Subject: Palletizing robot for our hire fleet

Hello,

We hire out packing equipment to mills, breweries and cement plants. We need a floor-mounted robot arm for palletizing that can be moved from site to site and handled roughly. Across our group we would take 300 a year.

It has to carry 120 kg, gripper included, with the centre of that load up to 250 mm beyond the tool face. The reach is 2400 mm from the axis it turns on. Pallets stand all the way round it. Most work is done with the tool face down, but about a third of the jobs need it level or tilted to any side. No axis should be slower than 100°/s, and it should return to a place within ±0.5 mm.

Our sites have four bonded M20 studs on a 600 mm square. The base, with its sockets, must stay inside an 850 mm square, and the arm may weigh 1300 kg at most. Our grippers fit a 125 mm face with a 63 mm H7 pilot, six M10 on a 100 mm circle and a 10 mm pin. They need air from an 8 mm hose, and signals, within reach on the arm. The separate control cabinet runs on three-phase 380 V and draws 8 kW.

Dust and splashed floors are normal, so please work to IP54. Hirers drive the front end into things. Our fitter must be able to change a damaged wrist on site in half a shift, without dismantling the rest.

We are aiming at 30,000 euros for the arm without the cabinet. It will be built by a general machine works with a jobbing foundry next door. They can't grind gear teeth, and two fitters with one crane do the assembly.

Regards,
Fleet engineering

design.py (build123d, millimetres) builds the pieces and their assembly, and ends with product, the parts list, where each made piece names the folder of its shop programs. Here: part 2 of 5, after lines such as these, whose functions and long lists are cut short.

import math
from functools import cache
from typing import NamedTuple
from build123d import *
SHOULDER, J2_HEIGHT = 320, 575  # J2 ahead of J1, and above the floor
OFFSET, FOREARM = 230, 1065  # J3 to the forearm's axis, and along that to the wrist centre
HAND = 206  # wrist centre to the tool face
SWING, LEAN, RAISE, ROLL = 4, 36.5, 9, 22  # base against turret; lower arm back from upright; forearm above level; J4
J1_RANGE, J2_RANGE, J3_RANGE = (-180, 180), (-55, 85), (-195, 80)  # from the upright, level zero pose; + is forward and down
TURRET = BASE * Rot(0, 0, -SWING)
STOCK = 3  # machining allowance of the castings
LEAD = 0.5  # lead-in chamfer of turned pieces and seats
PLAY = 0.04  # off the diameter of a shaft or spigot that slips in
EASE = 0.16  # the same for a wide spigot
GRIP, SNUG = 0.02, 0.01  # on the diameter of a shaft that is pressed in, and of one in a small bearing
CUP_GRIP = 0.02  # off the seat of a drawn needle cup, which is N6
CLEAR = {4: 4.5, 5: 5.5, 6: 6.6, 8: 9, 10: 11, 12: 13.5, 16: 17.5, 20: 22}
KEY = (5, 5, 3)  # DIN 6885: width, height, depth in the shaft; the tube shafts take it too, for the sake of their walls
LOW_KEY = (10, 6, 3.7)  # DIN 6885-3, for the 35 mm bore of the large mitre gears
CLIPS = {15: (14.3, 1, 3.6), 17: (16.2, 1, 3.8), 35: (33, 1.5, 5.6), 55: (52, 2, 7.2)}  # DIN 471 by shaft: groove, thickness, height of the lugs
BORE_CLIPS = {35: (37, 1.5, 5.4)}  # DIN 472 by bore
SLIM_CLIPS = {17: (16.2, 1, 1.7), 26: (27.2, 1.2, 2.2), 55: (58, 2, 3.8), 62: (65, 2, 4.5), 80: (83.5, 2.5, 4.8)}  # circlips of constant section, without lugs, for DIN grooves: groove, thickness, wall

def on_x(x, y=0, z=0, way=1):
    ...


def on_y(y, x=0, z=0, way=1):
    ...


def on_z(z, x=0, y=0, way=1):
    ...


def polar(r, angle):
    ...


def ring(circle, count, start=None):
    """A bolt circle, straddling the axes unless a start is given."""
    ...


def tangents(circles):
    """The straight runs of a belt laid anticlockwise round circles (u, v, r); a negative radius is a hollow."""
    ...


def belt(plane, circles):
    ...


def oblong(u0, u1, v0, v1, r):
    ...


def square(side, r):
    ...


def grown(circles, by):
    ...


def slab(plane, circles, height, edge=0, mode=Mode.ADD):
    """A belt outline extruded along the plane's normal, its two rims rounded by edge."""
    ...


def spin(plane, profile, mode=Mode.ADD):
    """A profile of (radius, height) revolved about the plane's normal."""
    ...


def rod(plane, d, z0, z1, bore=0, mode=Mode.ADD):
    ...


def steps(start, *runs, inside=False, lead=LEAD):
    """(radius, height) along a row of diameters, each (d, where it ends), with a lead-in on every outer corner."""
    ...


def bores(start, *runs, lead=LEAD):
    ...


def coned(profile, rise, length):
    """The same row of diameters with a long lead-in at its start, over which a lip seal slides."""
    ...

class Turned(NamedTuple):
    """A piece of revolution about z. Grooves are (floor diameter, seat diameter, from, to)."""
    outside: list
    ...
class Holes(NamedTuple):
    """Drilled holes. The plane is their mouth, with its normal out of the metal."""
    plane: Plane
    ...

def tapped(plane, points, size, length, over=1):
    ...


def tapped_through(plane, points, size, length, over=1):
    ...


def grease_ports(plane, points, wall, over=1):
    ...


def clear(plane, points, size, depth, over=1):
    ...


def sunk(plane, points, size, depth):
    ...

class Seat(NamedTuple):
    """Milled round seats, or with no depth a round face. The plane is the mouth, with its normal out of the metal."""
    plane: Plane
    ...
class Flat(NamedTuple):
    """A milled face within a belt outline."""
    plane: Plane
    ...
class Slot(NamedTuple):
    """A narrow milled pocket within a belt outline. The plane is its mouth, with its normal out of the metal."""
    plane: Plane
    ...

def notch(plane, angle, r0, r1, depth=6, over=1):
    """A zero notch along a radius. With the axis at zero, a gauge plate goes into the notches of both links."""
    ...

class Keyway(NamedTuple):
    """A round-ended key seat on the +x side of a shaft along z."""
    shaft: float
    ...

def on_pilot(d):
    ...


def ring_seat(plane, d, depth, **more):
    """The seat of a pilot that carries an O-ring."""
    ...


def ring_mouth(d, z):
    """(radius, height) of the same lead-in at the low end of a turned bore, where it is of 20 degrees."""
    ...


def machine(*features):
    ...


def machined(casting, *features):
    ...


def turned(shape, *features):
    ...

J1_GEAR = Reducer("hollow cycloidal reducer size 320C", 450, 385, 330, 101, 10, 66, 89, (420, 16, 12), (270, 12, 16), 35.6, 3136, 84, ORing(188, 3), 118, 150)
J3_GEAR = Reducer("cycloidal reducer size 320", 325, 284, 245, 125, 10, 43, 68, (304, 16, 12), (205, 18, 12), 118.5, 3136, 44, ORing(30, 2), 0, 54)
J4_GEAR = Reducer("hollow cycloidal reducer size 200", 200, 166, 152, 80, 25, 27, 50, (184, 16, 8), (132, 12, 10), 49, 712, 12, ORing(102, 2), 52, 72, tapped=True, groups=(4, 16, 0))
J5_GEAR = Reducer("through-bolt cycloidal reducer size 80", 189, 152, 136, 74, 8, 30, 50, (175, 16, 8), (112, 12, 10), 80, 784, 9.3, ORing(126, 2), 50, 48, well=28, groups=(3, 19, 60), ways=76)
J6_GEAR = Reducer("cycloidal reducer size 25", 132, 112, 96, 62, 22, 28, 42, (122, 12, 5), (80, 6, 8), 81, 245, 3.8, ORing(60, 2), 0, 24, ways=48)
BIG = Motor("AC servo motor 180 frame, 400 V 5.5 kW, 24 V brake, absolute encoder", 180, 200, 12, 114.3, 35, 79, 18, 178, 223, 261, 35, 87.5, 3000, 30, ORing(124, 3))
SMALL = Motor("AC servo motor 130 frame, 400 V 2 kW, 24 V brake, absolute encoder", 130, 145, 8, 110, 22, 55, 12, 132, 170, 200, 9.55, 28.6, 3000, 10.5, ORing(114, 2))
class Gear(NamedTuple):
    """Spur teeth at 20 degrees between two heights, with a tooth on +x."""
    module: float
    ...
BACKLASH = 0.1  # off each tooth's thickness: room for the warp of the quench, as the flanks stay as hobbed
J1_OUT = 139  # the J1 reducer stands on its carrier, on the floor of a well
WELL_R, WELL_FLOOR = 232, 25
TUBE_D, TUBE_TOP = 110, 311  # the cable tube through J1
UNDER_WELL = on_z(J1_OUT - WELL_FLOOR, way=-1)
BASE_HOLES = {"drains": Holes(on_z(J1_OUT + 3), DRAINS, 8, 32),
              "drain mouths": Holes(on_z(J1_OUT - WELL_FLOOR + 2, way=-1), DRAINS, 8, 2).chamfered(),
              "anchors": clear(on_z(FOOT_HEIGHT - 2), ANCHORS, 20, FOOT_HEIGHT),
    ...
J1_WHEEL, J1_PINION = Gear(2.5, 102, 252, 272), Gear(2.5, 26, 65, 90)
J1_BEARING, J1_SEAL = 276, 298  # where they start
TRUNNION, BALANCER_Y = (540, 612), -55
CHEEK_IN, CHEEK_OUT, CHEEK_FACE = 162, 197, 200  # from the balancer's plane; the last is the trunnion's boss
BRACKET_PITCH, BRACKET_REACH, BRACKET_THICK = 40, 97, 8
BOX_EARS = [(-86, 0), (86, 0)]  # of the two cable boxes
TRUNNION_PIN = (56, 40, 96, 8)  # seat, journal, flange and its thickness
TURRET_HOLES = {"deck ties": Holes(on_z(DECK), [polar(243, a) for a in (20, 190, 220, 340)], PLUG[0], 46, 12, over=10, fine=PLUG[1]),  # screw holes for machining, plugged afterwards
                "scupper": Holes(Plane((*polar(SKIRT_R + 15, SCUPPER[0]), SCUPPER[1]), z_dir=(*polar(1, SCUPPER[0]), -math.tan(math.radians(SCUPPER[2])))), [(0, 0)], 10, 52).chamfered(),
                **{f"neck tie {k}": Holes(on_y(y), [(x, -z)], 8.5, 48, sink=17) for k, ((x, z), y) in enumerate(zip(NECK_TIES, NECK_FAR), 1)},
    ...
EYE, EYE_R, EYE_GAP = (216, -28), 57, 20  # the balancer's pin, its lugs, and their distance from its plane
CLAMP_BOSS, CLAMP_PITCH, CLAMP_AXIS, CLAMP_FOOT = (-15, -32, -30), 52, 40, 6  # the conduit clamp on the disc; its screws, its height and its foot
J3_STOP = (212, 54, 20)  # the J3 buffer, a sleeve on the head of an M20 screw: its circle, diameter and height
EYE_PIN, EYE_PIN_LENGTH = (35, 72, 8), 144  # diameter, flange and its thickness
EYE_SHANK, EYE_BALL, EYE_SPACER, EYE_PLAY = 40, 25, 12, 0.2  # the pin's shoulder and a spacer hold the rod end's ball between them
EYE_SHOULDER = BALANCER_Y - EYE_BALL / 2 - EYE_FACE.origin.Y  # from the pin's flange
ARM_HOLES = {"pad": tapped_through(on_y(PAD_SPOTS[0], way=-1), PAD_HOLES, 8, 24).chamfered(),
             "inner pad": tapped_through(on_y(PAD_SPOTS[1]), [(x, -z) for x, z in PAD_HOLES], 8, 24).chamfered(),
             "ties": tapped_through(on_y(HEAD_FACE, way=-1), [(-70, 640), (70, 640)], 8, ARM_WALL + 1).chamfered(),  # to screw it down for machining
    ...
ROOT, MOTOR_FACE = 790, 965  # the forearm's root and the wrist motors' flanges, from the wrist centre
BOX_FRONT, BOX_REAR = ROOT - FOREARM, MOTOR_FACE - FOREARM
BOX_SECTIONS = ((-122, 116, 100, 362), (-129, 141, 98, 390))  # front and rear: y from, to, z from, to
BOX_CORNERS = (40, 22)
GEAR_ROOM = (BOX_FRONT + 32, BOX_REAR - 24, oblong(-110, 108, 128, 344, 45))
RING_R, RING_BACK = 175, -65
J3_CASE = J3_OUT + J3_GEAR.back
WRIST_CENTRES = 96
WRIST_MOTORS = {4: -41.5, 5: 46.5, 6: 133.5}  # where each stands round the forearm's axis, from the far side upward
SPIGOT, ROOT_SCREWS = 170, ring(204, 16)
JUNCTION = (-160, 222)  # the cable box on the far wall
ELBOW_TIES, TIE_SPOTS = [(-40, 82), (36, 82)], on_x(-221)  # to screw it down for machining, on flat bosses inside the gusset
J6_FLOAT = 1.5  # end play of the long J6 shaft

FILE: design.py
BOX_FACE, BOX_BACK = on_x(BOX_FRONT, 0, OFFSET, -1), on_x(BOX_REAR, 0, OFFSET)
J3_FRONT, J3_BACK = on_y(J3_CASE, way=-1), on_y(RING_BACK)
MOTOR_PADS = {n: on_x(BOX_REAR, y, OFFSET + z) for n, a in WRIST_MOTORS.items() for y, z in [polar(WRIST_CENTRES, a)]}


def box_side(x, k):
    """Where side k of the gear box lies at x."""
    return BOX_SECTIONS[0][k] + (BOX_SECTIONS[1][k] - BOX_SECTIONS[0][k]) * (x - BOX_FRONT + STOCK) / (BOX_REAR - BOX_FRONT + 2 * STOCK)


BOX_TOP = Plane((-238, 10, box_side(-238, 3)), x_dir=(0, 1, 0), z_dir=(box_side(0, 3) - box_side(1, 3), 0, 1))
BOX_FAR = Plane((JUNCTION[0], box_side(JUNCTION[0], 1), JUNCTION[1]), x_dir=(0, 0, 1), z_dir=(box_side(0, 1) - box_side(1, 1), 1, 0))
J3_BUFFER = on_y(J3_CASE, *polar(J3_STOP[0], 90 - sum(J3_RANGE) / 2), -1)
ELBOW_NEAR = {"case face": Seat(J3_FRONT, 2 * RING_R + 4),
              "case seat": ring_seat(J3_FRONT, J3_GEAR.pilot, 60),
              "stop face": Seat(J3_BUFFER, 56),
              "zero": notch(J3_FRONT, 0, RING_R - 11, RING_R + 2, 10)}
ELBOW_FAR = {"motor face": Flat(J3_BACK, square(BIG.side + 4, 22)),
             "motor seat": Seat(J3_BACK, BIG.pilot, 21, True)}
ELBOW_FRONT = {"root face": Seat(BOX_FACE, 250),
               "spigot seat": ring_seat(BOX_FACE, SPIGOT, 33),
               "bearing seat": Seat(on_x(GEAR_ROOM[1], 0, OFFSET, -1), 35, 10 + J6_FLOAT, True),
               "clip room": Seat(on_x(GEAR_ROOM[1] + 10 + J6_FLOAT, 0, OFFSET, -1), 28, 6)}
ELBOW_REAR = {"far motor face": Flat(BOX_BACK, oblong(-6, 160, -150, 175, 12)),
              "upper motor face": Flat(BOX_BACK, oblong(-150, 160, -4, 175, 12)),
              "motor seats": Seat(BOX_BACK, SMALL.pilot, 5, True, points=[polar(WRIST_CENTRES, a) for a in WRIST_MOTORS.values()]),
              "pinion bores": Seat(BOX_BACK.offset(-5), 80, 20, points=[polar(WRIST_CENTRES, a) for a in WRIST_MOTORS.values()])}
ELBOW_HOLES = {"ties": Holes(TIE_SPOTS, ELBOW_TIES, 8, 36),
               "case": tapped(J3_FRONT, J3_GEAR.case_points, 12, 24),
               "J3 motor": tapped_through(J3_BACK, BIG.points, 12, 21),
               "root": tapped(BOX_FACE, ROOT_SCREWS, 10, 19),
               "root dowel": Holes(BOX_FACE, [(-102, 0)], 8, 14, ream=True),
               **{f"J{n} motor": tapped(pad, SMALL.points, 8, 16) for n, pad in MOTOR_PADS.items()},
               "bracket": tapped(BOX_TOP, [(s * BRACKET_PITCH / 2, 0) for s in (-1, 1)], 8, 14),
               "cable box": tapped(BOX_FAR, BOX_EARS, 6, 12),
               "stop": tapped(J3_BUFFER, [(0, 0)], 20, 31),
               "J3 grease": grease_ports(J3_BACK.offset(STOCK), [(0, 120), (0, -120)], 24),
               "gear grease": grease_ports(BOX_TOP, [(-60, -80), (40, -80)], 38)}


@cache
def elbow_casting():
    front, rear = BOX_FRONT - STOCK, BOX_REAR + STOCK
    with BuildPart() as part:
        loft([belt(on_x(x), oblong(*section, r)) for x, section, r in zip((front, rear), BOX_SECTIONS, BOX_CORNERS)])
        slab(on_y(RING_BACK, way=-1), [(front + 12, 128, 10), (0, 0, RING_R - 2), (-150, 190, 10)], RING_BACK + 121, 6)
        loft([belt(on_z(z), oblong(x, -120, -120, y, 12)) for z, x, y in ((128, front + 4, 114), (-80, -152, -60))])
        loft([belt(on_z(z), oblong(x, -100, RING_BACK + 2, y, 8)) for z, x, y in ((96, -236, 72), (-20, -168, -28))], mode=Mode.SUBTRACT)
        for at in ELBOW_TIES:
            spin(TIE_SPOTS.shift_origin(TIE_SPOTS.from_local_coords(at)), [(0, -15), (10, -15), (8, 0), (0, 0)])
        spin(on_y(0), [(0, J3_CASE - STOCK), (RING_R - 6, J3_CASE - STOCK), (RING_R, J3_CASE + 6), (RING_R, RING_BACK - 5), (RING_R - 8, RING_BACK + STOCK), (0, RING_BACK + STOCK)])
        spin(J3_BUFFER, [(0, -28), (31, -28), (25, STOCK), (0, STOCK)])
        slab(on_x(GEAR_ROOM[0]), GEAR_ROOM[2], GEAR_ROOM[1] - GEAR_ROOM[0], 8, Mode.SUBTRACT)
        rod(BOX_FACE, SPIGOT - 2 * STOCK, -40, 10, mode=Mode.SUBTRACT)
        for pad in MOTOR_PADS.values():
            rod(pad, 74, -34, 10, mode=Mode.SUBTRACT)
        rod(J3_FRONT, J3_GEAR.pilot - 2 * STOCK, STOCK - 60, 10, mode=Mode.SUBTRACT)
        rod(J3_BACK, 108, -30, 10, mode=Mode.SUBTRACT)
    return part.part


def make_elbow_housing():
    return machined(elbow_casting(), *ELBOW_NEAR.values(), *ELBOW_FAR.values(), *ELBOW_FRONT.values(), *ELBOW_REAR.values(), *ELBOW_HOLES.values())


# ---------------------------------------------------------------------------------------------- forearm (z from the wrist centre, x to the far side)
J4_OUT = 235
BELL_FACE, BELL_R, TUBE_R, TUBE_WALL = J4_OUT + J4_GEAR.back, 100, 61, 9
BELL_BACK, TOOL_BOSS = 356, (425, 71)  # the shoulder under the J4 case screws; a boss for the gripper's hose, and its height
ROOT_R, ROOT_THICK, NOSE_END = 119, 18, 851
S4_BEARING = 830  # 61911, with a lip seal before it
FOREARM_OUTSIDE = [(BELL_R, BELL_FACE - STOCK), (BELL_R, BELL_BACK - 1), (BELL_R - 3, BELL_BACK + 2), (84, BELL_BACK + 3), (81, 372), (73, 387), (64, 401), (TUBE_R, 416), (TUBE_R, 672), (63, 698), (69, 724), (79, 748), (88, 762),
                   (90, ROOT - ROOT_THICK - 6), (ROOT_R + STOCK, ROOT - ROOT_THICK - 2), (ROOT_R + STOCK, ROOT + 2), (SPIGOT / 2 + STOCK, ROOT + 6), (SPIGOT / 2 + STOCK, ROOT + 14), (60, ROOT + 18), (52, ROOT + 24), (52, NOSE_END + 2)]
FOREARM_INSIDE = [(80, BELL_FACE - STOCK - 2), (80, 338), (71, 360), (62, 382), (55, 399), (TUBE_R - TUBE_WALL, 415), (TUBE_R - TUBE_WALL, 673), (54, 699), (59, 728), (66, 756), (62, 778), (33, 800), (33, NOSE_END + STOCK)]
FOREARM_BELL = [*ring_mouth(J4_GEAR.pilot, BELL_FACE), (J4_GEAR.pilot / 2, BELL_FACE + 33), (FOREARM_INSIDE[0][0] - 1, BELL_FACE + 33)]
FOREARM_SPIGOT = [(51, ROOT + 12), (SPIGOT / 2 - EASE / 2 - 1, ROOT + 12), (SPIGOT / 2 - EASE / 2, ROOT + 11), (SPIGOT / 2 - EASE / 2, ROOT), (ROOT_R - 1, ROOT), (ROOT_R, ROOT - 1), (ROOT_R, ROOT - ROOT_THICK - 4)]
FOREARM_NOSE = [(50 - LEAD, NOSE_END), (50, NOSE_END - LEAD), (50, ROOT + 12), *FOREARM_SPIGOT[1:]]
FOREARM_SEATS = [(32, S4_BEARING - 12), (36, S4_BEARING - 12), (36, S4_BEARING - LEAD), (36 + LEAD, S4_BEARING), (40, S4_BEARING), (40, NOSE_END - LEAD), (40 + LEAD, NOSE_END)]
FOREARM_GROOVE = (SLIM_CLIPS[80][0], 80, S4_BEARING + 13, S4_BEARING + 15.65)
ROOT_RING_AT = ROOT + 6
ROOT_GROOVE = on_pilot(SPIGOT).groove(SPIGOT, ROOT_RING_AT)
MARK, MARK_R, MARK_MEET = (24, 50, 8), BELL_R + 2, 273  # the two J4 zero marks lie at one radius, and their tips meet over the reducer
MARK_PAD = on_x(-MARK_R, 0, MARK_MEET + 1 + MARK[1] / 2, -1)
MARK_SCREWS = [(0, -17), (0, -1)]
TOOL_BOSS_FACE = on_y(TOOL_BOSS[1], 0, TOOL_BOSS[0])
BELL_SHOULDER = (168, 2 * BELL_R, BELL_BACK, BELL_BACK + 6)
ROOT_SHOULDER = (180, 2 * (ROOT_R + STOCK), ROOT - ROOT_THICK - 6, ROOT - ROOT_THICK)  # both run out into the cast skin without a ledge
FOREARM_HOLES = {"case": clear(on_z(BELL_FACE, way=-1), J4_GEAR.case_points, 8, BELL_BACK - BELL_FACE + 1),
                 "boss": tapped(TOOL_BOSS_FACE, [(0, 0)], 8, 10, over=3),
                 "root": clear(on_z(ROOT), ROOT_SCREWS, 10, ROOT_THICK + 1),
                 "dowel": Holes(on_z(ROOT), [(-102, 0)], 8, 12, ream=True),
                 "mark": tapped(MARK_PAD, MARK_SCREWS, 5, 10),
                 "grease": grease_ports(on_y(BELL_R, 0, 332), [(0, 0)], 22),
                 "grease outlet": grease_ports(on_y(-BELL_R, 0, 332, -1), [(0, 0)], 22)}


@cache
def forearm_outside():
    with BuildPart() as part:
        spin(Plane.XY, [(0, BELL_FACE - STOCK - 3), *FOREARM_OUTSIDE, (0, NOSE_END + 4)])
        loft([belt(MARK_PAD.offset(-8), oblong(-19, 19, -30, 11, 7)), belt(MARK_PAD, oblong(-16, 16, -28, 9, 5))])
        spin(TOOL_BOSS_FACE, [(0, -16), (18, -16), (13, 1.5), (0, 2.5)])
    return part.part


@cache
def forearm_casting():
    with BuildPart() as part:
        add(forearm_outside())
        spin(Plane.XY, [(0, BELL_FACE - 20), (FOREARM_INSIDE[0][0], BELL_FACE - 20), *FOREARM_INSIDE[1:], (33, NOSE_END + 20), (0, NOSE_END + 20)], Mode.SUBTRACT)
    return part.part


def make_forearm():
    with BuildPart() as part:
        add(forearm_casting())
        spin(Plane.XY, [(0, BELL_FACE - 9), (ROOT_R, BELL_FACE - 9), (ROOT_R, BELL_FACE), *FOREARM_BELL, (0, FOREARM_BELL[-1][1])], Mode.SUBTRACT)
        spin(Plane.XY, [(0, FOREARM_SEATS[0][1]), *FOREARM_SEATS, *FOREARM_NOSE, (ROOT_R + 5, FOREARM_NOSE[-1][1]), (ROOT_R + 5, NOSE_END + 9), (0, NOSE_END + 9)], Mode.SUBTRACT)
        rod(Plane.XY, 2 * ROOT_R + 2, *ROOT_SHOULDER[2:], ROOT_SHOULDER[0], Mode.SUBTRACT)
        rod(Plane.XY, FOREARM_GROOVE[0], *FOREARM_GROOVE[2:], mode=Mode.SUBTRACT)
        rod(Plane.XY, 2 * BELL_R + 2, *BELL_SHOULDER[2:], BELL_SHOULDER[0], Mode.SUBTRACT)
        rod(Plane.XY, SPIGOT + 1, *ROOT_GROOVE[2:], ROOT_GROOVE[0], Mode.SUBTRACT)
        machine(*FOREARM_HOLES.values())
    return part.part


# ---------------------------------------------------------------------------------------------- wrist body
COLLAR_R, COLLAR_FRONT, COLLAR_BACK, NECK_R = 82, 192, 258, 46
HUB_R, HUB_NEAR, BARREL_R = 58, -56, 73
J5_OUT, J5_LIP = 50, 4  # the J5 reducer stands on its carrier, and its case turns with the hand
CARTRIDGE_D, CARTRIDGE_FLANGE = 70, (98, 8)  # the J5 mitre shaft's bearing cartridge in the neck
WRIST_HEAD = [(HUB_R - 8, HUB_NEAR - 2), (HUB_R, HUB_NEAR + 6), (HUB_R, 22), (BARREL_R - 5, 29), (BARREL_R, 38), (BARREL_R, J5_OUT + J5_LIP + STOCK)]

J4_FACE, J5_FACE, WRIST_SIDE = on_x(J4_OUT), on_y(J5_OUT), on_y(HUB_NEAR + 1, way=-1)
POINTER_FLAT = Plane((MARK_MEET - 1 - MARK[1] / 2, -MARK_R, 0), x_dir=(0, 0, -1), z_dir=(0, -1, 0))
POINTER_BOSS, J5_ZERO_PAD = oblong(-15, 15, -26, 7, 5), on_y(NECK_R + 6, 110)
WRIST_REAR = {"collar face": Seat(on_x(COLLAR_BACK), 2 * COLLAR_R + 4),
              "carrier seat": Seat(on_x(COLLAR_BACK), J4_GEAR.hub, COLLAR_BACK - J4_OUT, True),
              "dowel slot": J4_GEAR.dowel_slot(J4_FACE, J4_GEAR.dowel_seat),
              "flange recess": Seat(J4_FACE, CARTRIDGE_FLANGE[0] + 2, CARTRIDGE_FLANGE[1] + 1),
              "cartridge seat": Seat(J4_FACE.offset(-CARTRIDGE_FLANGE[1] - 1), CARTRIDGE_D, 48, True)}
WRIST_BOLT_FACE = Seat(on_x(COLLAR_FRONT, way=-1), 2 * COLLAR_R + 4, island=101, over=8)
WRIST_FAR = {"lip face": Seat(J5_FACE.offset(J5_LIP), 2 * BARREL_R + 4),
             "carrier seat": Seat(J5_FACE.offset(J5_LIP), J5_GEAR.hub, J5_LIP, True),
             "dowel slot": J5_GEAR.dowel_slot(J5_FACE, J5_GEAR.dowel_seat),
             "zero": notch(J5_ZERO_PAD, 0, -12, 16, 4)}
WRIST_NEAR = {"seal face": Seat(WRIST_SIDE, 2 * HUB_R),
              "seal seat": Seat(WRIST_SIDE, 62, 8, True),
              "cartridge bore": Seat(WRIST_SIDE.offset(-8), 48, 8),
              "pointer flat": Flat(POINTER_FLAT, grown(POINTER_BOSS, 6))}
WRIST_HOLES = {"carrier": clear(J4_FACE, J4_GEAR.out_points, 10, J4_OUT - COLLAR_FRONT + 1),
               "cartridge": tapped(J4_FACE.offset(-CARTRIDGE_FLANGE[1] - 1), ring(84, 4), 5, 11),
               "J5 carrier": tapped(J5_FACE, J5_GEAR.out_points, 10, 17),
               "J5 grease": grease_ports(on_z(HUB_R, 0, -10), [(0, 0)], 14),
               "pointer": tapped(POINTER_FLAT, MARK_SCREWS, 5, 10)}


@cache
def wrist_casting():
    with BuildPart() as part:
        spin(on_y(0), [(0, WRIST_HEAD[0][1]), *WRIST_HEAD, (0, WRIST_HEAD[-1][1])])
        spin(on_x(0), [(0, 20), (NECK_R, 20), (NECK_R, 172), (NECK_R + 1, 182), (NECK_R + 5, COLLAR_FRONT - STOCK), (COLLAR_R - 3, COLLAR_FRONT - STOCK), (COLLAR_R, COLLAR_FRONT + 2), (COLLAR_R, COLLAR_BACK + STOCK), (0, COLLAR_BACK + STOCK)])
        slab(POINTER_FLAT.offset(STOCK), POINTER_BOSS, COLLAR_R - MARK_R - STOCK - 4)
        slab(J5_ZERO_PAD, oblong(-15, 15, -11, 11, 5), -12)
        spin(on_y(0), [(0, -60), (21, -60), (21, -40), (42, -40), (48, -34), (48, 16), (45, 26), (45, J5_OUT + STOCK), (J5_GEAR.hub / 2 - STOCK, J5_OUT + STOCK), (J5_GEAR.hub / 2 - STOCK, 90), (0, 90)], Mode.SUBTRACT)
        spin(on_x(0), [(0, 0), (37, 0), (37, 174), (32, 182), (32, J4_OUT + STOCK), (J4_GEAR.hub / 2 - STOCK, J4_OUT + STOCK), (J4_GEAR.hub / 2 - STOCK, 270), (0, 270)], Mode.SUBTRACT)
    return part.part


def make_wrist_body():
    return machined(wrist_casting(), *WRIST_REAR.values(), WRIST_BOLT_FACE, *WRIST_FAR.values(), *WRIST_NEAR.values(), *WRIST_HOLES.values())


# ---------------------------------------------------------------------------------------------- tilt housing
IDLER = 94  # the J6 idler shaft, ahead of J5
J6_OUT = -186
J6_CASE = J6_OUT + J6_GEAR.back
J6_R, YOKE_R, YOKE_IN, J5_CASE = 66, 96, J5_OUT + J5_LIP + 4, J5_OUT + J5_GEAR.front  # the yoke is as wide as a reducer that holds the payload
CASE_IN, CASE_FLOOR, CASE_FACE, COVER_FACE = 58, 68, 84, 106  # the J6 gear case and its cover, from the middle
CASE_OUTLINE = [(-IDLER, 0, 53), (0, 0, 71)]
CASE_ROOM = grown(CASE_OUTLINE, -11)
CASE_SCREWS = [(x + u, v) for x, r, angles in ((0, 65.5, (35, 99)), (-IDLER, 47.5, (101, 150))) for a in angles for s in (-1, 1) for u, v in [polar(r, s * a)]]
CROSS_D, CROSS_SCREWS = 45, ring(59, 4)  # the cartridges of the two cross shafts
CROSS_AT = [(0, 0), (-IDLER, 0)]

J6_FACE, YOKE_FACE, CASE_RIM, CASE_BED = on_x(J6_CASE, way=-1), on_y(J5_CASE), on_y(-CASE_FACE, way=-1), on_y(-CASE_FLOOR, way=-1)
J6_ZERO, J6_PORTS = 270, [on_z(J6_R + 2, -115), on_z(2 - J6_R, -115, way=-1)]  # the notch on top; grease inlet, in a boss, and outlet
CASE_WALLS = [(Vector(start[0] + end[0], 2 - CASE_FLOOR - CASE_FACE, start[1] + end[1]) / 2, (s, 0, -c)) for start, end, (c, s) in tangents(CASE_OUTLINE)]
CASE_PORTS = [Plane(middle, z_dir=normal) for middle, normal in CASE_WALLS]  # the same for the gear case
TILT_FRONT = {"case face": Seat(J6_FACE, 2 * J6_R + 4, over=12),
              "case seat": ring_seat(J6_FACE, J6_GEAR.pilot, 21),
              "zero": notch(J6_FACE, J6_ZERO, J6_R - 6, J6_R + 3, 10)}
TILT_FAR = {"yoke face": Flat(YOKE_FACE, oblong(-170, 120, -120, 120, 12)),
            "yoke bore": Seat(YOKE_FACE, J5_GEAR.pilot, J5_CASE - YOKE_IN + 1, True),
            "zero": notch(YOKE_FACE, 0, YOKE_R - 10, YOKE_R + 2, J5_CASE - YOKE_IN + 1)}
TILT_NEAR = {"rim": Flat(CASE_RIM, oblong(-180, 95, -95, 95, 12)),
             "gear room": Slot(CASE_RIM, CASE_ROOM, CASE_FACE - CASE_FLOOR - 2),
             "cartridge faces": Seat(CASE_BED, 76, points=CROSS_AT),
             "J5 cartridge seat": ring_seat(CASE_BED, CROSS_D, CASE_FLOOR - CASE_IN + 1),
             "idler cartridge seat": ring_seat(CASE_BED, CROSS_D, 42, points=CROSS_AT[1:])}
TILT_HOLES = {"J6 case": tapped(J6_FACE, J6_GEAR.case_points, 5, 13),
              "J5 case": Holes(YOKE_FACE, J5_GEAR.case_points, 8, J5_CASE - YOKE_IN + 1, 20),
              **{f"J6 grease {k}": grease_ports(port, [(0, 0)], 20, 3) for k, port in enumerate(J6_PORTS, 1)},
              **{f"case grease {k}": grease_ports(port, [(0, 0)], 12) for k, port in enumerate(CASE_PORTS, 1)},
              "J6 cover": tapped(CASE_RIM, CASE_SCREWS, 4, 11),
              "J5 cartridge": tapped_through(CASE_BED, CROSS_SCREWS, 5, CASE_FLOOR - CASE_IN + 1),
              "idler cartridge": tapped(CASE_BED, [(u - IDLER, v) for u, v in CROSS_SCREWS], 5, 11)}


@cache
def tilt_casting():
    with BuildPart() as part:
        spin(on_x(0), [(0, J6_CASE - STOCK), (J6_R, J6_CASE - STOCK), (J6_R, -116), (J6_R - 5, -103), (41, -88), (23, -75), (0, -75)])
        slab(on_y(J5_CASE + STOCK, way=-1), [(-116, 32, 18), (-116, -32, 18), (0, 0, YOKE_R)], J5_CASE + STOCK - YOKE_IN, 3)
        spin(J6_PORTS[0], [(0, -12), (13, -12), (8, 0), (0, 0)])  # slim, to pass the wrist's neck at the end of J5
        loft([belt(on_y(y, way=-1), oblong(x, -76, -z, z, 14)) for y, x, z in ((26, J6_CASE + 2, 46), (YOKE_IN + 6, -125, 43))])
        slab(on_y(-CASE_IN, way=-1), CASE_OUTLINE, CASE_FACE + STOCK - CASE_IN)
        spin(on_y(0, -IDLER), [(0, -CASE_IN - 2), (33, -CASE_IN - 2), (33, -48), (30, -36), (28.5, -14), (28.5, 3), (25, 8), (0, 8)])
        for u, v in CROSS_SCREWS:
            rod(on_y(0, u - IDLER, v), 12, -CASE_IN - 1, -48)
        slab(CASE_BED.offset(2), grown(CASE_ROOM, -STOCK), 30, mode=Mode.SUBTRACT)
        spin(on_x(0), [(0, J6_CASE - 10), (53, J6_CASE - 10), (53, -120), (46, -104), (16, -82), (0, -80)], Mode.SUBTRACT)
        spin(on_y(0), [(0, 10), (HUB_R + 4, 10), (HUB_R + 5, 19), (BARREL_R - 1, 26), (BARREL_R + 5, 37), (BARREL_R + 5, YOKE_IN), (0, YOKE_IN)], Mode.SUBTRACT)  # room for the wrist body
        for x, _ in CROSS_AT:
            rod(on_y(0, x), CROSS_D - 2 * STOCK, -80, -12, mode=Mode.SUBTRACT)
        rod(on_y(0, -IDLER), 47, -27, -3, mode=Mode.SUBTRACT)
        rod(on_y(0), J5_GEAR.pilot - 2 * STOCK, YOKE_IN - 5, J5_CASE + 10, mode=Mode.SUBTRACT)
    return part.part


def make_tilt_housing():
    return machined(tilt_casting(), *TILT_FRONT.values(), *TILT_FAR.values(), *TILT_NEAR.values(), *TILT_HOLES.values())


# ---------------------------------------------------------------------------------------------- balancer shell (z from the trunnions toward the eye, x along them)
SHELL_R, SHELL_WALL, SHELL_FRONT, SHELL_REAR, SPRING_FLOOR = 150, 11, 448, -190, 423
TRUNNION_BOSS, TRUNNION_CUP, ROD_D, ROD_BUSH = 159, 47, 50, (60, 45)
SHELL_OUTSIDE = [(SHELL_R + 4, SHELL_REAR - STOCK), (SHELL_R + 4, SHELL_REAR + 22), (SHELL_R, SHELL_REAR + 60), (SHELL_R, 402), (SHELL_R - 3, 412), (128, SHELL_FRONT - 8), (120, SHELL_FRONT - 5), (46, SHELL_FRONT - 2), (42, SHELL_FRONT + STOCK)]
SHELL_INSIDE = [(129, SHELL_REAR - 10), (129, SHELL_REAR + 26), (SHELL_R - SHELL_WALL, SHELL_REAR + 40), (SHELL_R - SHELL_WALL, 400), (126, SPRING_FLOOR), (66, SPRING_FLOOR), (63, SPRING_FLOOR - 9), (48, SPRING_FLOOR - 11), (44, SHELL_FRONT - ROD_BUSH[1]), (27, SHELL_FRONT - ROD_BUSH[1]), (27, SHELL_FRONT + 10)]
LIFTING_LUGS = (385, -160)
CAP_PILOT, CAP_SCREWS = 264, ring(286, 12)
BOSS_FACES = [on_x(way * TRUNNION_BOSS, way=way) for way in (-1, 1)]
SHELL_ENDS = {"cap face": Seat(on_z(SHELL_REAR, way=-1), 2 * SHELL_R + 12),
              "cap seat": Seat(on_z(SHELL_REAR, way=-1), CAP_PILOT, 32, True),
              "bush face": Seat(on_z(SHELL_FRONT), 92),
              "bush seat": Seat(on_z(SHELL_FRONT), ROD_BUSH[0], ROD_BUSH[1] + 1, True)}
SHELL_SIDES = [{"boss face": Seat(face, 90), "bearing seat": Seat(face, TRUNNION_CUP - CUP_GRIP, 21, True)} for face in BOSS_FACES]
SHELL_HOLES = {"cap": tapped(on_z(SHELL_REAR, way=-1), CAP_SCREWS, 10, 18),
               "lifting": Holes(on_x(12), [(SHELL_R + 16, z) for z in LIFTING_LUGS], 9, 25, over=4)}


@cache
def shell_casting():
    with BuildPart() as part:
        spin(Plane.XY, [(0, SHELL_REAR - STOCK), *SHELL_OUTSIDE, (0, SHELL_FRONT + STOCK)])
        for z in LIFTING_LUGS:
            slab(on_x(-10), [(SHELL_R - 8, z - 18, 6), (SHELL_R + 16, z, 17), (SHELL_R - 8, z + 18, 6)], 20, 3)
        spin(Plane.XY, [(0, SHELL_REAR - 10), *SHELL_INSIDE, (0, SHELL_FRONT + 10)], Mode.SUBTRACT)
        for face in BOSS_FACES:
            spin(face, [(0, -29), (36, -29), (46, -20), (46, -14), (40, STOCK), (0, STOCK)])
    return part.part


def make_balancer_shell():
    return machined(shell_casting(), *SHELL_ENDS.values(), *SHELL_SIDES[0].values(), *SHELL_SIDES[1].values(), *SHELL_HOLES.values())


TRUNNION_AT = Vector(TRUNNION[0], BALANCER_Y, TRUNNION[1])


def to_eye(j2):
    """From the trunnions to the eye, on the turret, with J2 so far ahead of upright."""
    return (Pos(-SHOULDER, 0, J2_HEIGHT) * Rot(0, -j2, 0) * Pos(EYE[0], BALANCER_Y, EYE[1])).position - TRUNNION_AT


BALANCER = TURRET * Plane(TRUNNION_AT, x_dir=(0, -1, 0), z_dir=to_eye(-LEAN)).location
SPAN = to_eye(-LEAN).length
SHORTEST = math.hypot(TRUNNION[0] + SHOULDER, TRUNNION[1] - J2_HEIGHT) - math.hypot(*EYE)
ROD = BALANCER * Pos(0, 0, SPAN - SHORTEST)  # the rod's pieces are drawn fully in

# ---------------------------------------------------------------------------------------------- gears and shafts
def flank(module, teeth, root, tip, thinned=BACKLASH):
    """One side of an involute tooth on the x axis, root to tip, as (radius, angle)."""
    pitch, pressure = module * teeth / 2, math.radians(20)
    base, half = pitch * math.cos(pressure), (math.pi * module / 2 - thinned) / (2 * pitch)
    involute = lambda a: math.tan(a) - a
    start = max(root, base)
    radii = [start + (tip - start) * t for t in (0, 0.15, 0.4, 0.7, 1)]
    side = [(r, math.degrees(half + involute(pressure) - involute(math.acos(min(base / r, 1))))) for r in radii]
    return [(root, side[0][1])] * (root < base) + side


def tooth_gaps(gear):
    side = flank(gear.module, gear.teeth, gear.tip / 2 - 2.25 * gear.module, gear.tip / 2 + 0.5)
    pitch = 360 / gear.teeth
    with BuildSketch() as gap:
        with BuildLine():
            left, right = [polar(r, a) for r, a in side], [polar(r, pitch - a) for r, a in side]
            for points in (left, right):
                Spline(*points[-5:])
                if len(points) > 5:
                    Line(*points[:2])
            Line(left[0], right[0])
            Line(left[-1], right[-1])
        make_face()
    with BuildSketch(on_z(gear.z0 - 0.1)) as gaps:
        with PolarLocations(0, gear.teeth):
            add(gap.sketch)
    extrude(gaps.sketch, gear.z1 - gear.z0 + 0.2, dir=(0, 0, 1), mode=Mode.SUBTRACT)


def spline_minor(gear):
    """The bore of the hub that slides on such teeth."""
    return gear.module * (gear.teeth - 2) + 0.25


def spline_outline(gear):
    side = flank(gear.module, gear.teeth, spline_minor(gear) / 2, gear.tip / 2 + 0.25, 0)
    side = side[:-4] + side[-3::2]
    return [polar(r, 360 * k / gear.teeth + a) for k in range(gear.teeth) for r, a in [(r, -a) for r, a in side] + side[::-1]]


def splined(shape, gear, keyway, hub=False):
    """A shaft with a keyway at one end and an involute spline at the other, on it or in it."""
    with BuildPart() as part:
        shape.add()
        keyway.cut()
        if hub:
            with BuildSketch(on_z(gear.z0 - 1)) as section:
                Polygon(*spline_outline(gear), align=None)
            extrude(section.sketch, gear.z1 - gear.z0 + 2, dir=(0, 0, 1), mode=Mode.SUBTRACT)
        else:
            tooth_gaps(gear)
    return part.part


def clip_groove(seat, at, way=1, sizes=CLIPS):
    """For a retaining ring whose loaded side is at that height."""
    floor, thick, _ = sizes[seat]
    return (floor, seat, *sorted((at, at + way * (thick + (0.15 if thick > 1.5 else 0.1)))))


class Wheel(NamedTuple):
    """A spur gear: its turned blank, its teeth, the keyway through its hub, and any bolt holes."""
    blank: Turned
    gear: Gear
    keyway: Keyway = None
    holes: Holes = None

    def build(self):
        with BuildPart() as part:
            self.blank.add()
            tooth_gaps(self.gear)
            if self.keyway:
                self.keyway.broach()
            if self.holes:
                self.holes.cut()
        return part.part


def pinion(motor, gear, shank, well):
    """It slips on the motor's shaft, and an end screw in a well draws it against the shaft's shoulder."""
    seat = motor.reach + 1.5
    outside = [(shank, gear.z0), (gear.tip, gear.z1)] + [(shank, seat)] * (gear.z1 < seat)
    inside = [(motor.shaft, seat)] + [(well, gear.z1)] * (gear.z1 > seat)
    return Wheel(Turned(steps(5, *outside), bores(5, *inside)), gear, motor.key._replace(z0=5, z1=seat))


def mesh_angle(wheel, pinion_teeth, wheel_angle, toward):
    """How a pinion must be turned to mesh with a wheel that it stands in that direction of."""
    return toward + 180 + 180 / pinion_teeth - (wheel_angle - toward) * wheel.teeth / pinion_teeth


CENTRE_SCREWS = ring(220, 6)
CENTRE_GEAR = Wheel(Turned(steps(J1_WHEEL.z0, (J1_WHEEL.tip, J1_WHEEL.z1), (140, J1_BEARING), (130 + GRIP, J1_BEARING + 18)), bores(J1_WHEEL.z0, (132, J1_WHEEL.z0 + 5), (J1_GEAR.bore, J1_BEARING + 18))),
                    J1_WHEEL, holes=clear(on_z(J1_WHEEL.z1), CENTRE_SCREWS, 8, J1_WHEEL.z1 - J1_WHEEL.z0 + 1))
WRIST_WHEELS = {4: Gear(2, 70, 867, 885), 5: Gear(2, 64, 892, 910), 6: Gear(2, 59, 917, 935)}  # from the wrist centre; each is smaller than the one before it, so that the pinions pass
S4_CLIP, S5_BEARING, S6_BEARING = S4_BEARING + 13, 871, GEAR_ROOM[1] + FOREARM
S6_SHOULDER = WRIST_WHEELS[6].z0 + 2
WHEELS = {4: Wheel(Turned(steps(S4_CLIP + 2.15, (68, 867), (WRIST_WHEELS[4].tip, 885), (74, 890)), bores(S4_CLIP + 2.15, (55, S5_BEARING), (62, 890)), [clip_groove(62, S5_BEARING + 14, sizes=SLIM_CLIPS)]),
                   WRIST_WHEELS[4], Keyway(55, S4_CLIP + 2.15, S5_BEARING)),
          5: Wheel(Turned(steps(885, (48, 892), (WRIST_WHEELS[5].tip, 910)), bores(885, (35, 910))), WRIST_WHEELS[5], Keyway(35, 885, 910)),
          6: Wheel(Turned(steps(917, (WRIST_WHEELS[6].tip, 935), (28, S6_BEARING)), bores(917, (48, S6_SHOULDER), (17, S6_BEARING))), WRIST_WHEELS[6], Keyway(17, S6_SHOULDER, S6_BEARING))}
PINIONS = {1: pinion(BIG, J1_PINION, 54, 44),
           **{n: pinion(SMALL, Gear(2, WRIST_CENTRES - w.teeth, MOTOR_FACE - w.z1 - 1, MOTOR_FACE - w.z0 + 1), 42, 30) for n, w in WRIST_WHEELS.items()}}
HAND_GEARS = [Gear(2, 56, 80, 94), Gear(2, 38, 80, 94)]  # on J5, and on the idler
HAND_WHEELS = [Wheel(Turned(steps(g.z0, (g.tip, g.z1)), bores(g.z0, (15, g.z1))), g, Keyway(15, g.z0, g.z1)) for g in HAND_GEARS]


def make_centre_gear():
    return CENTRE_GEAR.build()


def make_j1_pinion():
    return PINIONS[1].build()


def make_j4_pinion():
    return PINIONS[4].build()


def make_j5_pinion():
    return PINIONS[5].build()


def make_j6_pinion():
    return PINIONS[6].build()


def make_j4_wheel():
    return WHEELS[4].build()


def make_j5_wheel():
    return WHEELS[5].build()


def make_j6_wheel():
    return WHEELS[6].build()


def make_hand_wheel():
    return HAND_WHEELS[0].build()


def make_idler_wheel():
    return HAND_WHEELS[1].build()


class Mitre(NamedTuple):
    """A catalogue mitre gear, rebored. Its apex is the origin; front and back are its faces along z."""
    module: float
    teeth: int
    face: float
    bore: float
    hub: float
    front: float
    back: float
    key: tuple = KEY


# The backlash of each mitre pair is set with DIN 988 shims behind its gears, which are not drawn
LARGE_MITRE, SMALL_MITRE = Mitre(2.5, 25, 12, 35, 46, 28, 52, LOW_KEY), Mitre(2, 20, 9, 15, 26, 14, 27)


@cache
def make_mitre(m):
    root2 = math.sqrt(2)
    cone = m.module * m.teeth / root2  # apex to heel, and the pitch radius of the back cone
    toe = 1 - m.face / cone

    def on_back_cone(r, angle, size=1):
        return [size * v for v in (*polar(r / root2, angle * root2), cone * root2 - r / root2)]

    root = cone - 1.25 * m.module
    side = flank(m.module, m.teeth * root2, root, cone + m.module)
    side = [(root - 0.4, side[0][1] + 0.3), *side[-5:]]
    side = [(r, a - 0.1) for r, a in side]
    section = [(r, -a) for r, a in side] + side[::-1]
    heel_r, _, heel_z = on_back_cone(root, 0)
    with BuildPart() as tooth:
        ends = []
        for size in (toe, 1):
            flat = [(x, y, size * cone * root2 - x) for x, y, _ in (on_back_cone(r, a, size) for r, a in section)]
            ends.append(Face(Wire.make_polygon(flat)))
        loft(ends, ruled=True)
    with BuildPart() as part:
        spin(Plane.XY, [(m.bore / 2, m.front), (toe * (heel_r + heel_z) - m.front, m.front), (toe * heel_r, toe * heel_z), (heel_r, heel_z), (heel_r - 2, heel_z + 2),
                        (m.hub / 2, heel_z + 2), (m.hub / 2, m.back), (m.bore / 2, m.back)] if toe * heel_z < m.front - 0.3 else
             [(m.bore / 2, m.front), (m.front * heel_r / heel_z, m.front), (heel_r, heel_z), (heel_r - 2, heel_z + 2), (m.hub / 2, heel_z + 2), (m.hub / 2, m.back), (m.bore / 2, m.back)])
        with PolarLocations(0, m.teeth):
            add(tooth.part)
        Keyway(m.bore, m.front - 6, m.back, m.key).broach()
    return part.part


NECK_BEARINGS, NEEDLE_AT, NEEDLE_CUP = (LARGE_MITRE.back, LARGE_MITRE.back + 10), LARGE_MITRE.back, 23
CROSS_BEARINGS, NECK_TAIL, J6_TAIL = (32, 60), J4_OUT - 8, 248  # the last two: rear bearings of the J5 and J6 mitre shafts
SEAL_LAND = (58, S4_BEARING - 18, S4_BEARING)
J4_SHAFT = Turned(steps(288, (55 - PLAY, 320), (60, SEAL_LAND[1]), SEAL_LAND[::2], (55 + GRIP, S5_BEARING - 1)), bores(288, (44, S5_BEARING - 1)), [clip_groove(55, S4_CLIP)])
# The mitre shafts are located in the wrist, and the long shafts slide onto them on splines, so the wrist comes off whole.
# The long J6 shaft floats between the tip of its mitre shaft and the floor of its bearing's seat in the elbow.
J5_SPLINE, J6_SPLINE, RUN_OUT = Gear(1, 30, 265, 285), Gear(0.8, 17, 308, 326), 18
J6_TIP, S5_END = J6_SPLINE.z1 + 7.5, 914.5
J5_MITRE_SHAFT = Turned(steps(LARGE_MITRE.front, (35 + GRIP, NECK_BEARINGS[1] + 10), (45, NECK_TAIL - 1), (40 + SNUG, NECK_TAIL + 8), (38, J5_SPLINE.z1)),
                        bores(LARGE_MITRE.front, (NEEDLE_CUP - CUP_GRIP, NEEDLE_AT + 12), (22, J6_TAIL), (26, J5_SPLINE.z0 - 6), (spline_minor(J5_SPLINE), J5_SPLINE.z1)),
                        [clip_groove(26, J6_TAIL + 5, sizes=SLIM_CLIPS), (J5_SPLINE.tip + 1, spline_minor(J5_SPLINE), J5_SPLINE.z0 - 6, J5_SPLINE.z0)])
J5_SHAFT = Turned(steps(J5_SPLINE.z0, (J5_SPLINE.tip, J5_SPLINE.z1 + RUN_OUT), (40, S5_BEARING), (35 + GRIP, S5_END)), bores(J5_SPLINE.z0, (22, S5_END)),
                  [clip_groove(35, 910), (27, J5_SPLINE.tip, J5_SPLINE.z1, J5_SPLINE.z1 + RUN_OUT)])
J6_MITRE_SHAFT = Turned(steps(SMALL_MITRE.front, (15 + GRIP, SMALL_MITRE.back), (17 - PLAY / 2, NEEDLE_AT + 16), (20, J6_TAIL), (17 + SNUG, J6_TAIL + 9), (J6_SPLINE.tip, J6_SPLINE.z1), (11, J6_TIP)), [],
                        [clip_groove(17, J6_TAIL + 5, sizes=SLIM_CLIPS), (11, J6_SPLINE.tip, J6_SPLINE.z0 - RUN_OUT, J6_SPLINE.z0)])
J6_SHAFT = Turned(steps(J6_SPLINE.z0, (20, S6_SHOULDER), (17 + SNUG, S6_BEARING + 14)),
                  bores(J6_SPLINE.z0, (spline_minor(J6_SPLINE), J6_TIP), (0, S6_BEARING + 14))[:3] + [(0, J6_TIP), (0, S6_BEARING + 14)],
                  [clip_groove(17, S6_BEARING + 10), (J6_SPLINE.tip + 1, spline_minor(J6_SPLINE), J6_SPLINE.z1, J6_SPLINE.z1 + 6)])
CROSS_SHAFT = Turned(steps(SMALL_MITRE.front, (15 + GRIP, SMALL_MITRE.back), (17 + SNUG, CROSS_BEARINGS[0] + 10), (21, CROSS_BEARINGS[1]), (17 + SNUG, 80), (15 + GRIP, 98.5)), [], [clip_groove(15, 94)])
J4_KEYS = [Keyway(55, 292, 312), Keyway(55, 848, 868)]
J5_KEYS = [Keyway(35, LARGE_MITRE.front + 1, LARGE_MITRE.back - 1, LOW_KEY), Keyway(35, 888, 908)]
J6_KEYS = [Keyway(15, 15.5, 25.5), Keyway(17, 920, 940)]
CROSS_KEYS = [J6_KEYS[0], Keyway(15, 82, 92)]


def make_j4_shaft():
    return turned(J4_SHAFT, *J4_KEYS)


def make_j5_mitre_shaft():
    return splined(J5_MITRE_SHAFT, J5_SPLINE, J5_KEYS[0], hub=True)


def make_j5_shaft():
    return splined(J5_SHAFT, J5_SPLINE, J5_KEYS[1])


def make_j6_mitre_shaft():
    return splined(J6_MITRE_SHAFT, J6_SPLINE, J6_KEYS[0])


def make_j6_shaft():
    return splined(J6_SHAFT, J6_SPLINE, J6_KEYS[1], hub=True)


@cache
def make_cross_shaft():
    return turned(CROSS_SHAFT, *CROSS_KEYS)


NECK_SEAT = J4_OUT - CARTRIDGE_FLANGE[1] - 1
NECK_FRONT = NECK_BEARINGS[0] - 7
NECK_CARTRIDGE = Turned(steps(NECK_FRONT, (CARTRIDGE_D - 2, NECK_SEAT - 46), (CARTRIDGE_D - 2 * PLAY, NECK_SEAT), (CARTRIDGE_FLANGE[0], J4_OUT - 1)),
                        bores(NECK_FRONT, (55, NECK_BEARINGS[1] + 10), (48, NECK_TAIL), (52, J4_OUT - 1)), [clip_groove(55, NECK_BEARINGS[0], -1, SLIM_CLIPS)])
NECK_HOLES = sunk(on_z(J4_OUT - 1), WRIST_HOLES["cartridge"].points, 5, CARTRIDGE_FLANGE[1] + 1)
CROSS_RING_AT, TUBE_RING_AT = CASE_FLOOR - 4.5, J1_OUT - WELL_FLOOR / 2
CROSS_CARTRIDGE = Turned(coned(steps(29, (CROSS_D - 2 * PLAY, CASE_FLOOR), (74, CASE_FLOOR + 7)), 1.8, 5), bores(29, (30, CROSS_BEARINGS[0]), (35, CASE_FLOOR + 7)),
                         [clip_groove(35, CROSS_BEARINGS[1] + 10, sizes=BORE_CLIPS), on_pilot(CROSS_D).groove(CROSS_D, CROSS_RING_AT)])
CROSS_HOLES = sunk(on_z(CASE_FLOOR + 7), CROSS_SCREWS, 5, 8)
TUBE_CONE = [((TUBE_D - EASE) / 2, TUBE_TOP - 6), ((TUBE_D - EASE) / 2 - 2.6, TUBE_TOP)]  # leads it into the lip seal
CABLE_TUBE = Turned(steps(J1_OUT - WELL_FLOOR - 6, (150, J1_OUT - WELL_FLOOR), (TUBE_D - EASE, TUBE_TOP))[:-2] + TUBE_CONE, bores(J1_OUT - WELL_FLOOR - 6, (100, TUBE_TOP), lead=1.5),
                    [on_pilot(TUBE_D).groove(TUBE_D, TUBE_RING_AT)])
TUBE_HOLES = clear(UNDER_WELL.offset(6), BASE_HOLES["tube"].points, 6, 7)


def make_neck_cartridge():
    return turned(NECK_CARTRIDGE, NECK_HOLES)


@cache
def make_cross_cartridge():
    return turned(CROSS_CARTRIDGE, CROSS_HOLES)


def make_cable_tube():
    return turned(CABLE_TUBE, TUBE_HOLES)


# ---------------------------------------------------------------------------------------------- wrist covers and tool flange
J5_BACK, J5_CEILING, BOLT_SINK = J5_OUT + J5_GEAR.back, J5_OUT + J5_GEAR.length + 1.5, 8.5
J5_RIM, J5_CROWN, J5_CUP_R = J5_BACK + 8, J5_CEILING + 8.5, 80.5
J5_COVER = Turned(steps(J5_BACK, (J5_GEAR.flange, J5_RIM)) + [(J5_CUP_R, J5_RIM), (J5_CUP_R, J5_CROWN - 6), (J5_CUP_R - 8, J5_CROWN)],
                  [*ring_mouth(J5_GEAR.pilot, J5_BACK), (J5_GEAR.pilot / 2, J5_CEILING), (0, J5_CEILING), (0, J5_CROWN)])
J5_COVER_HOLES = [clear(on_z(J5_RIM), J5_GEAR.case_points, 8, J5_RIM - J5_BACK + 1), grease_ports(on_z(J5_CROWN), [(0, 0)], J5_CROWN - J5_CEILING + 1)]
COVER_EDGE, COVER_POCKET, COVER_GRIP = 10, 16, 12
COVER_GASKET = (1, 0.8)  # as cut, and as squeezed
J6_COVER_WELLS = Seat(on_z(COVER_FACE), 8, COVER_FACE - CASE_FACE - COVER_GRIP, points=CASE_SCREWS)
J6_COVER_HOLES = [clear(on_z(CASE_FACE, way=-1), CASE_SCREWS, 4, COVER_GRIP + 1)]
FLANGE_D, TOOL_PILOT, TOOL_CIRCLE = 125, (63, 6), 100
TOOL_FLANGE = Turned(steps(-J6_OUT - 20, (FLANGE_D, HAND), lead=1.5),
                     [(J6_GEAR.hub / 2 + LEAD, -J6_OUT - 20), (J6_GEAR.hub / 2, -J6_OUT - 20 + LEAD), (J6_GEAR.hub / 2, -J6_OUT), (0, -J6_OUT), (0, HAND - TOOL_PILOT[1]),
                      (TOOL_PILOT[0] / 2, HAND - TOOL_PILOT[1]), (TOOL_PILOT[0] / 2, HAND - LEAD), (TOOL_PILOT[0] / 2 + LEAD, HAND)])
FLANGE_WELLS = Holes(on_z(HAND), J6_GEAR.out_points, 14, BOLT_SINK).chamfered()
FLANGE_HOLES = [clear(on_z(HAND - BOLT_SINK), J6_GEAR.out_points, 8, HAND + J6_OUT - BOLT_SINK + 0.5), tapped(on_z(HAND), ring(TOOL_CIRCLE, 6, 15), 10, 12).chamfered(),
                Holes(on_z(HAND), [polar(TOOL_CIRCLE / 2, 45)], 10, 12, ream=True).chamfered(), grease_ports(on_z(HAND - TOOL_PILOT[1]), [(0, 0)], 15)]
FLANGE_SLOT = J6_GEAR.dowel_slot(on_z(-J6_OUT, way=-1), J6_GEAR.dowel)
FLANGE_ZERO = notch(on_z(TOOL_FLANGE.outside[0][1], way=-1), -J6_ZERO, FLANGE_D / 2 - 6, FLANGE_D / 2 + 2, 12)
MARK_LINE = (0.3, 0.3)  # width and depth of the line on a J4 zero mark
MARK_HOLES = sunk(on_z(MARK[2]), MARK_SCREWS, 5, MARK[2] + 1)
MARK_OUTLINE = oblong(-MARK[0] / 2, MARK[0] / 2, -MARK[1] / 2, MARK[1] / 2, 2)
MARK_TICKS = [(7, 24)]


def make_j5_cover():
    return turned(J5_COVER, *J5_COVER_HOLES)


def make_j6_cover():
    with BuildPart() as part:
        slab(on_z(CASE_FACE), CASE_OUTLINE, COVER_FACE - CASE_FACE)
        fillet(part.edges().group_by(Axis.Z)[-1], COVER_EDGE)
        slab(on_z(CASE_FACE), CASE_ROOM, COVER_POCKET, mode=Mode.SUBTRACT)
        machine(J6_COVER_WELLS, *J6_COVER_HOLES)
    return part.part


def make_cover_gasket():
    with BuildPart() as part:
        slab(Plane.XY, CASE_OUTLINE, COVER_GASKET[0])
        slab(Plane.XY, CASE_ROOM, COVER_GASKET[0], mode=Mode.SUBTRACT)
        clear(on_z(COVER_GASKET[0]), CASE_SCREWS, 4, COVER_GASKET[0]).cut()
    return part.part


def make_tool_flange():
    return turned(TOOL_FLANGE, FLANGE_WELLS, FLANGE_ZERO, FLANGE_SLOT, *FLANGE_HOLES)


@cache
def make_zero_mark():
    width, depth = MARK_LINE
    with BuildPart() as part:
        slab(Plane.XY, MARK_OUTLINE, MARK[2])
        for v0, v1 in MARK_TICKS:
            slab(on_z(MARK[2] - depth), [(0, v0, width / 2), (0, v1, width / 2)], depth, mode=Mode.SUBTRACT)
        machine(MARK_HOLES)
    return part.part


# ---------------------------------------------------------------------------------------------- balancer, inside
CAP_END, CAP_FLOOR, CAP_BORE = -260, -236, 256
PISTON_BACK, PISTON_FACE, PISTON_SEAT = -219, -195, 46
ROD_REAR, ROD_JOINT, ROD_FRONT = PISTON_BACK - 13, -90, 548
NUT_THREAD, JOINT_THREAD, EYE_THREAD = (45, 1.5), (40, 1.5, 44), (36, 3, 56)  # for the KMK 9 nut; between stem and rod, and for the rod end, with their lengths
GUIDE_D, GUIDE_FOOT, GUIDE_END = 25, CAP_FLOOR - 10, 80
PISTON_STEM = Turned(steps(ROD_REAR, (NUT_THREAD[0], PISTON_BACK + 3), (PISTON_SEAT - PLAY, PISTON_FACE), (ROD_D - 1, ROD_JOINT), (JOINT_THREAD[0], ROD_JOINT + JOINT_THREAD[2]), lead=0.9),
                     bores(ROD_REAR, (34, ROD_REAR + 30), (30, ROD_JOINT + JOINT_THREAD[2])), [(42.6, NUT_THREAD[0], PISTON_BACK, PISTON_BACK + 3), (37.6, JOINT_THREAD[0], ROD_JOINT, ROD_JOINT + 3)])
PULL_ROD = Turned(steps(ROD_JOINT, (ROD_D - 0.1, ROD_FRONT)),
                  bores(ROD_JOINT, (JOINT_THREAD[0] - JOINT_THREAD[1], ROD_JOINT + JOINT_THREAD[2] + 10), (30, ROD_FRONT - EYE_THREAD[2] - 12), (EYE_THREAD[0] - EYE_THREAD[1], ROD_FRONT)))
PISTON_STEP = 8  # each spring is centred on a step
PISTON = Turned(steps(PISTON_BACK, (250, PISTON_FACE), (191, PISTON_FACE + PISTON_STEP), (134, PISTON_FACE + 2 * PISTON_STEP)), bores(PISTON_BACK, (PISTON_SEAT, PISTON_FACE), (54, PISTON_FACE + 2 * PISTON_STEP)))
END_CAP = Turned(steps(CAP_END, (2 * SHELL_R + 8, SHELL_REAR), (CAP_PILOT - EASE, SHELL_REAR + 4)),
                 [(CLEAR[12] / 2, CAP_END), (CLEAR[12] / 2, GUIDE_FOOT), (GUIDE_D / 2, GUIDE_FOOT)] + bores(GUIDE_FOOT, (GUIDE_D, CAP_FLOOR), (CAP_BORE, SHELL_REAR + 4))[2:])
CAP_HOLES = clear(on_z(CAP_END, way=-1), CAP_SCREWS, 10, SHELL_REAR - CAP_END + 1)
JACK_HOLES = tapped_through(on_z(CAP_END, way=-1), ring(150, 2), 12, CAP_FLOOR - CAP_END + 1)  # two long screws here take the springs' load off the rod; short ones close them
SPANNER, FLATS = 46, {"rod": (ROD_FRONT - 34, ROD_FRONT - 10), "stem": (ROD_JOINT - 34, ROD_JOINT - 10)}
GUIDE_BAR = Turned(steps(GUIDE_FOOT, (GUIDE_D - PLAY, GUIDE_END), lead=1))
GUIDE_HOLE = tapped(on_z(GUIDE_FOOT, way=-1), [(0, 0)], 12, 20)
# Two nested springs: outside diameter, wire, active coils, free length. Together 50 N/mm: 12 kN at the dead point, 22 kN and 4700 N m with J2 at 85 degrees.
# With the forearm level and the full payload 250 beyond the tool face, they leave the J2 drive 82% of its rated torque at most, and 70% with the tool face down.
# They are wound to opposite hands, with ground ends, and are drawn as tubes
SPRINGS = {"outer": (244, 25, 11.5, 900), "inner": (173, 18, 15.5, 780)}
SPRING_SEATS = {which: PISTON_FACE + k * PISTON_STEP + SPAN - SHORTEST for k, which in enumerate(SPRINGS)}
TRUNNION_SHAPE = Turned(steps(TRUNNION_BOSS - CHEEK_FACE - 20.5, (TRUNNION_PIN[1] - PLAY / 2, TRUNNION_BOSS - CHEEK_FACE + 0.2), (TRUNNION_PIN[0] - 2 * PLAY, 0), TRUNNION_PIN[2:]))
TRUNNION_HOLES = sunk(on_z(TRUNNION_PIN[3]), TURRET_HOLES["near pin"].points, 8, TRUNNION_PIN[3] + 1)
EYE_PIN_SHAPE = Turned(steps(-EYE_PIN_LENGTH, (EYE_PIN[0] - PLAY / 2, EYE_PLAY / 2 - EYE_SHOULDER), (EYE_SHANK - PLAY, 0), EYE_PIN[1:], lead=1))
EYE_SPACER_SHAPE = Turned(steps(0, (EYE_SHANK - 2 * PLAY, EYE_SPACER)), bores(0, (EYE_PIN[0] + 2 * PLAY, EYE_SPACER)))
EYE_PIN_HOLES = sunk(on_z(EYE_PIN[2]), ARM_HOLES["pin"].points, 6, EYE_PIN[2] + 1)


def spanner_flats(which):
    return [Flat(on_x(way * SPANNER / 2, way=way), oblong(-ROD_D / 2, ROD_D / 2, *sorted(way * z for z in FLATS[which]), 0)) for way in (1, -1)]


def make_pull_rod():
    with BuildPart() as part:
        PULL_ROD.add()
        machine(*spanner_flats("rod"))
        rod(Plane.XY, JOINT_THREAD[0], ROD_JOINT, ROD_JOINT + JOINT_THREAD[2] + 4, mode=Mode.SUBTRACT)
        rod(Plane.XY, EYE_THREAD[0], ROD_FRONT - EYE_THREAD[2], ROD_FRONT, mode=Mode.SUBTRACT)
    return part.part


def make_piston_stem():
    return turned(PISTON_STEM, *spanner_flats("stem"))


def make_piston():
    return turned(PISTON)


def make_end_cap():
    return turned(END_CAP, CAP_HOLES, JACK_HOLES)


def make_guide_bar():
    return turned(GUIDE_BAR, GUIDE_HOLE)


def make_spring(which):
    outer, wire = SPRINGS[which][:2]
    return make_ring(outer - 2 * wire, outer, SPRING_FLOOR - SPRING_SEATS[which])


def make_outer_spring():
    return make_spring("outer")


def make_inner_spring():
    return make_spring("inner")


@cache
def make_trunnion_pin():
    return turned(TRUNNION_SHAPE, TRUNNION_HOLES)


def make_eye_pin():
    return turned(EYE_PIN_SHAPE, EYE_PIN_HOLES)


def make_eye_spacer():
    return turned(EYE_SPACER_SHAPE)


# ---------------------------------------------------------------------------------------------- sheet pieces
BRACKET_SIDE = [(30, -BRACKET_REACH - 7, 6), (30, -BRACKET_REACH + 7, 6), (16, -BRACKET_REACH + 17, -4), (16, -16, -4), (27, -7, 5), (27, 7, 5)]
BRACKET_OUTLINE = BRACKET_SIDE + [(-u, v, r) for u, v, r in BRACKET_SIDE[::-1]]
BRACKET_CUTS = clear(on_z(BRACKET_THICK), [(s * BRACKET_PITCH / 2, 0) for s in (-1, 1)], 8, BRACKET_THICK + 1)
BRACKET_TAPS = tapped_through(on_z(BRACKET_THICK), [(s * CLAMP_PITCH / 2, -BRACKET_REACH) for s in (-1, 1)], 6, BRACKET_THICK + 1)
PLATE, PLATE_OUTLINE = 4, oblong(-194, 194, -78, 78, 8)  # the connector plate
PLATE_GASKET, PLATE_SPACER = (3, 2), (6.4, 10)  # foam, as cut and as squeezed; the plate is screwed down hard on steel spacers in it
SOCKETS, SOCKET_CUT, SOCKET_PITCH = [(-80, -28), (-80, 28)], (112, 35), (130, 35)  # size 24B bulkhead housings: power, signals
BATTERY_AT, EARTH_AT, UNIONS = (92, 16), (92, -44), [(16, -4), (144, -36)]  # the last are for the gripper's air and the J1 grease outlet
BATTERY_OUTLINE, BATTERY_WINDOW = oblong(-54, 54, -30, 30, 6), oblong(-26, 26, -24, 24, 3)
SOCKET_SCREWS = [(u * SOCKET_PITCH[0] / 2, v * SOCKET_PITCH[1] / 2) for u in (-1, 1) for v in (-1, 1)]
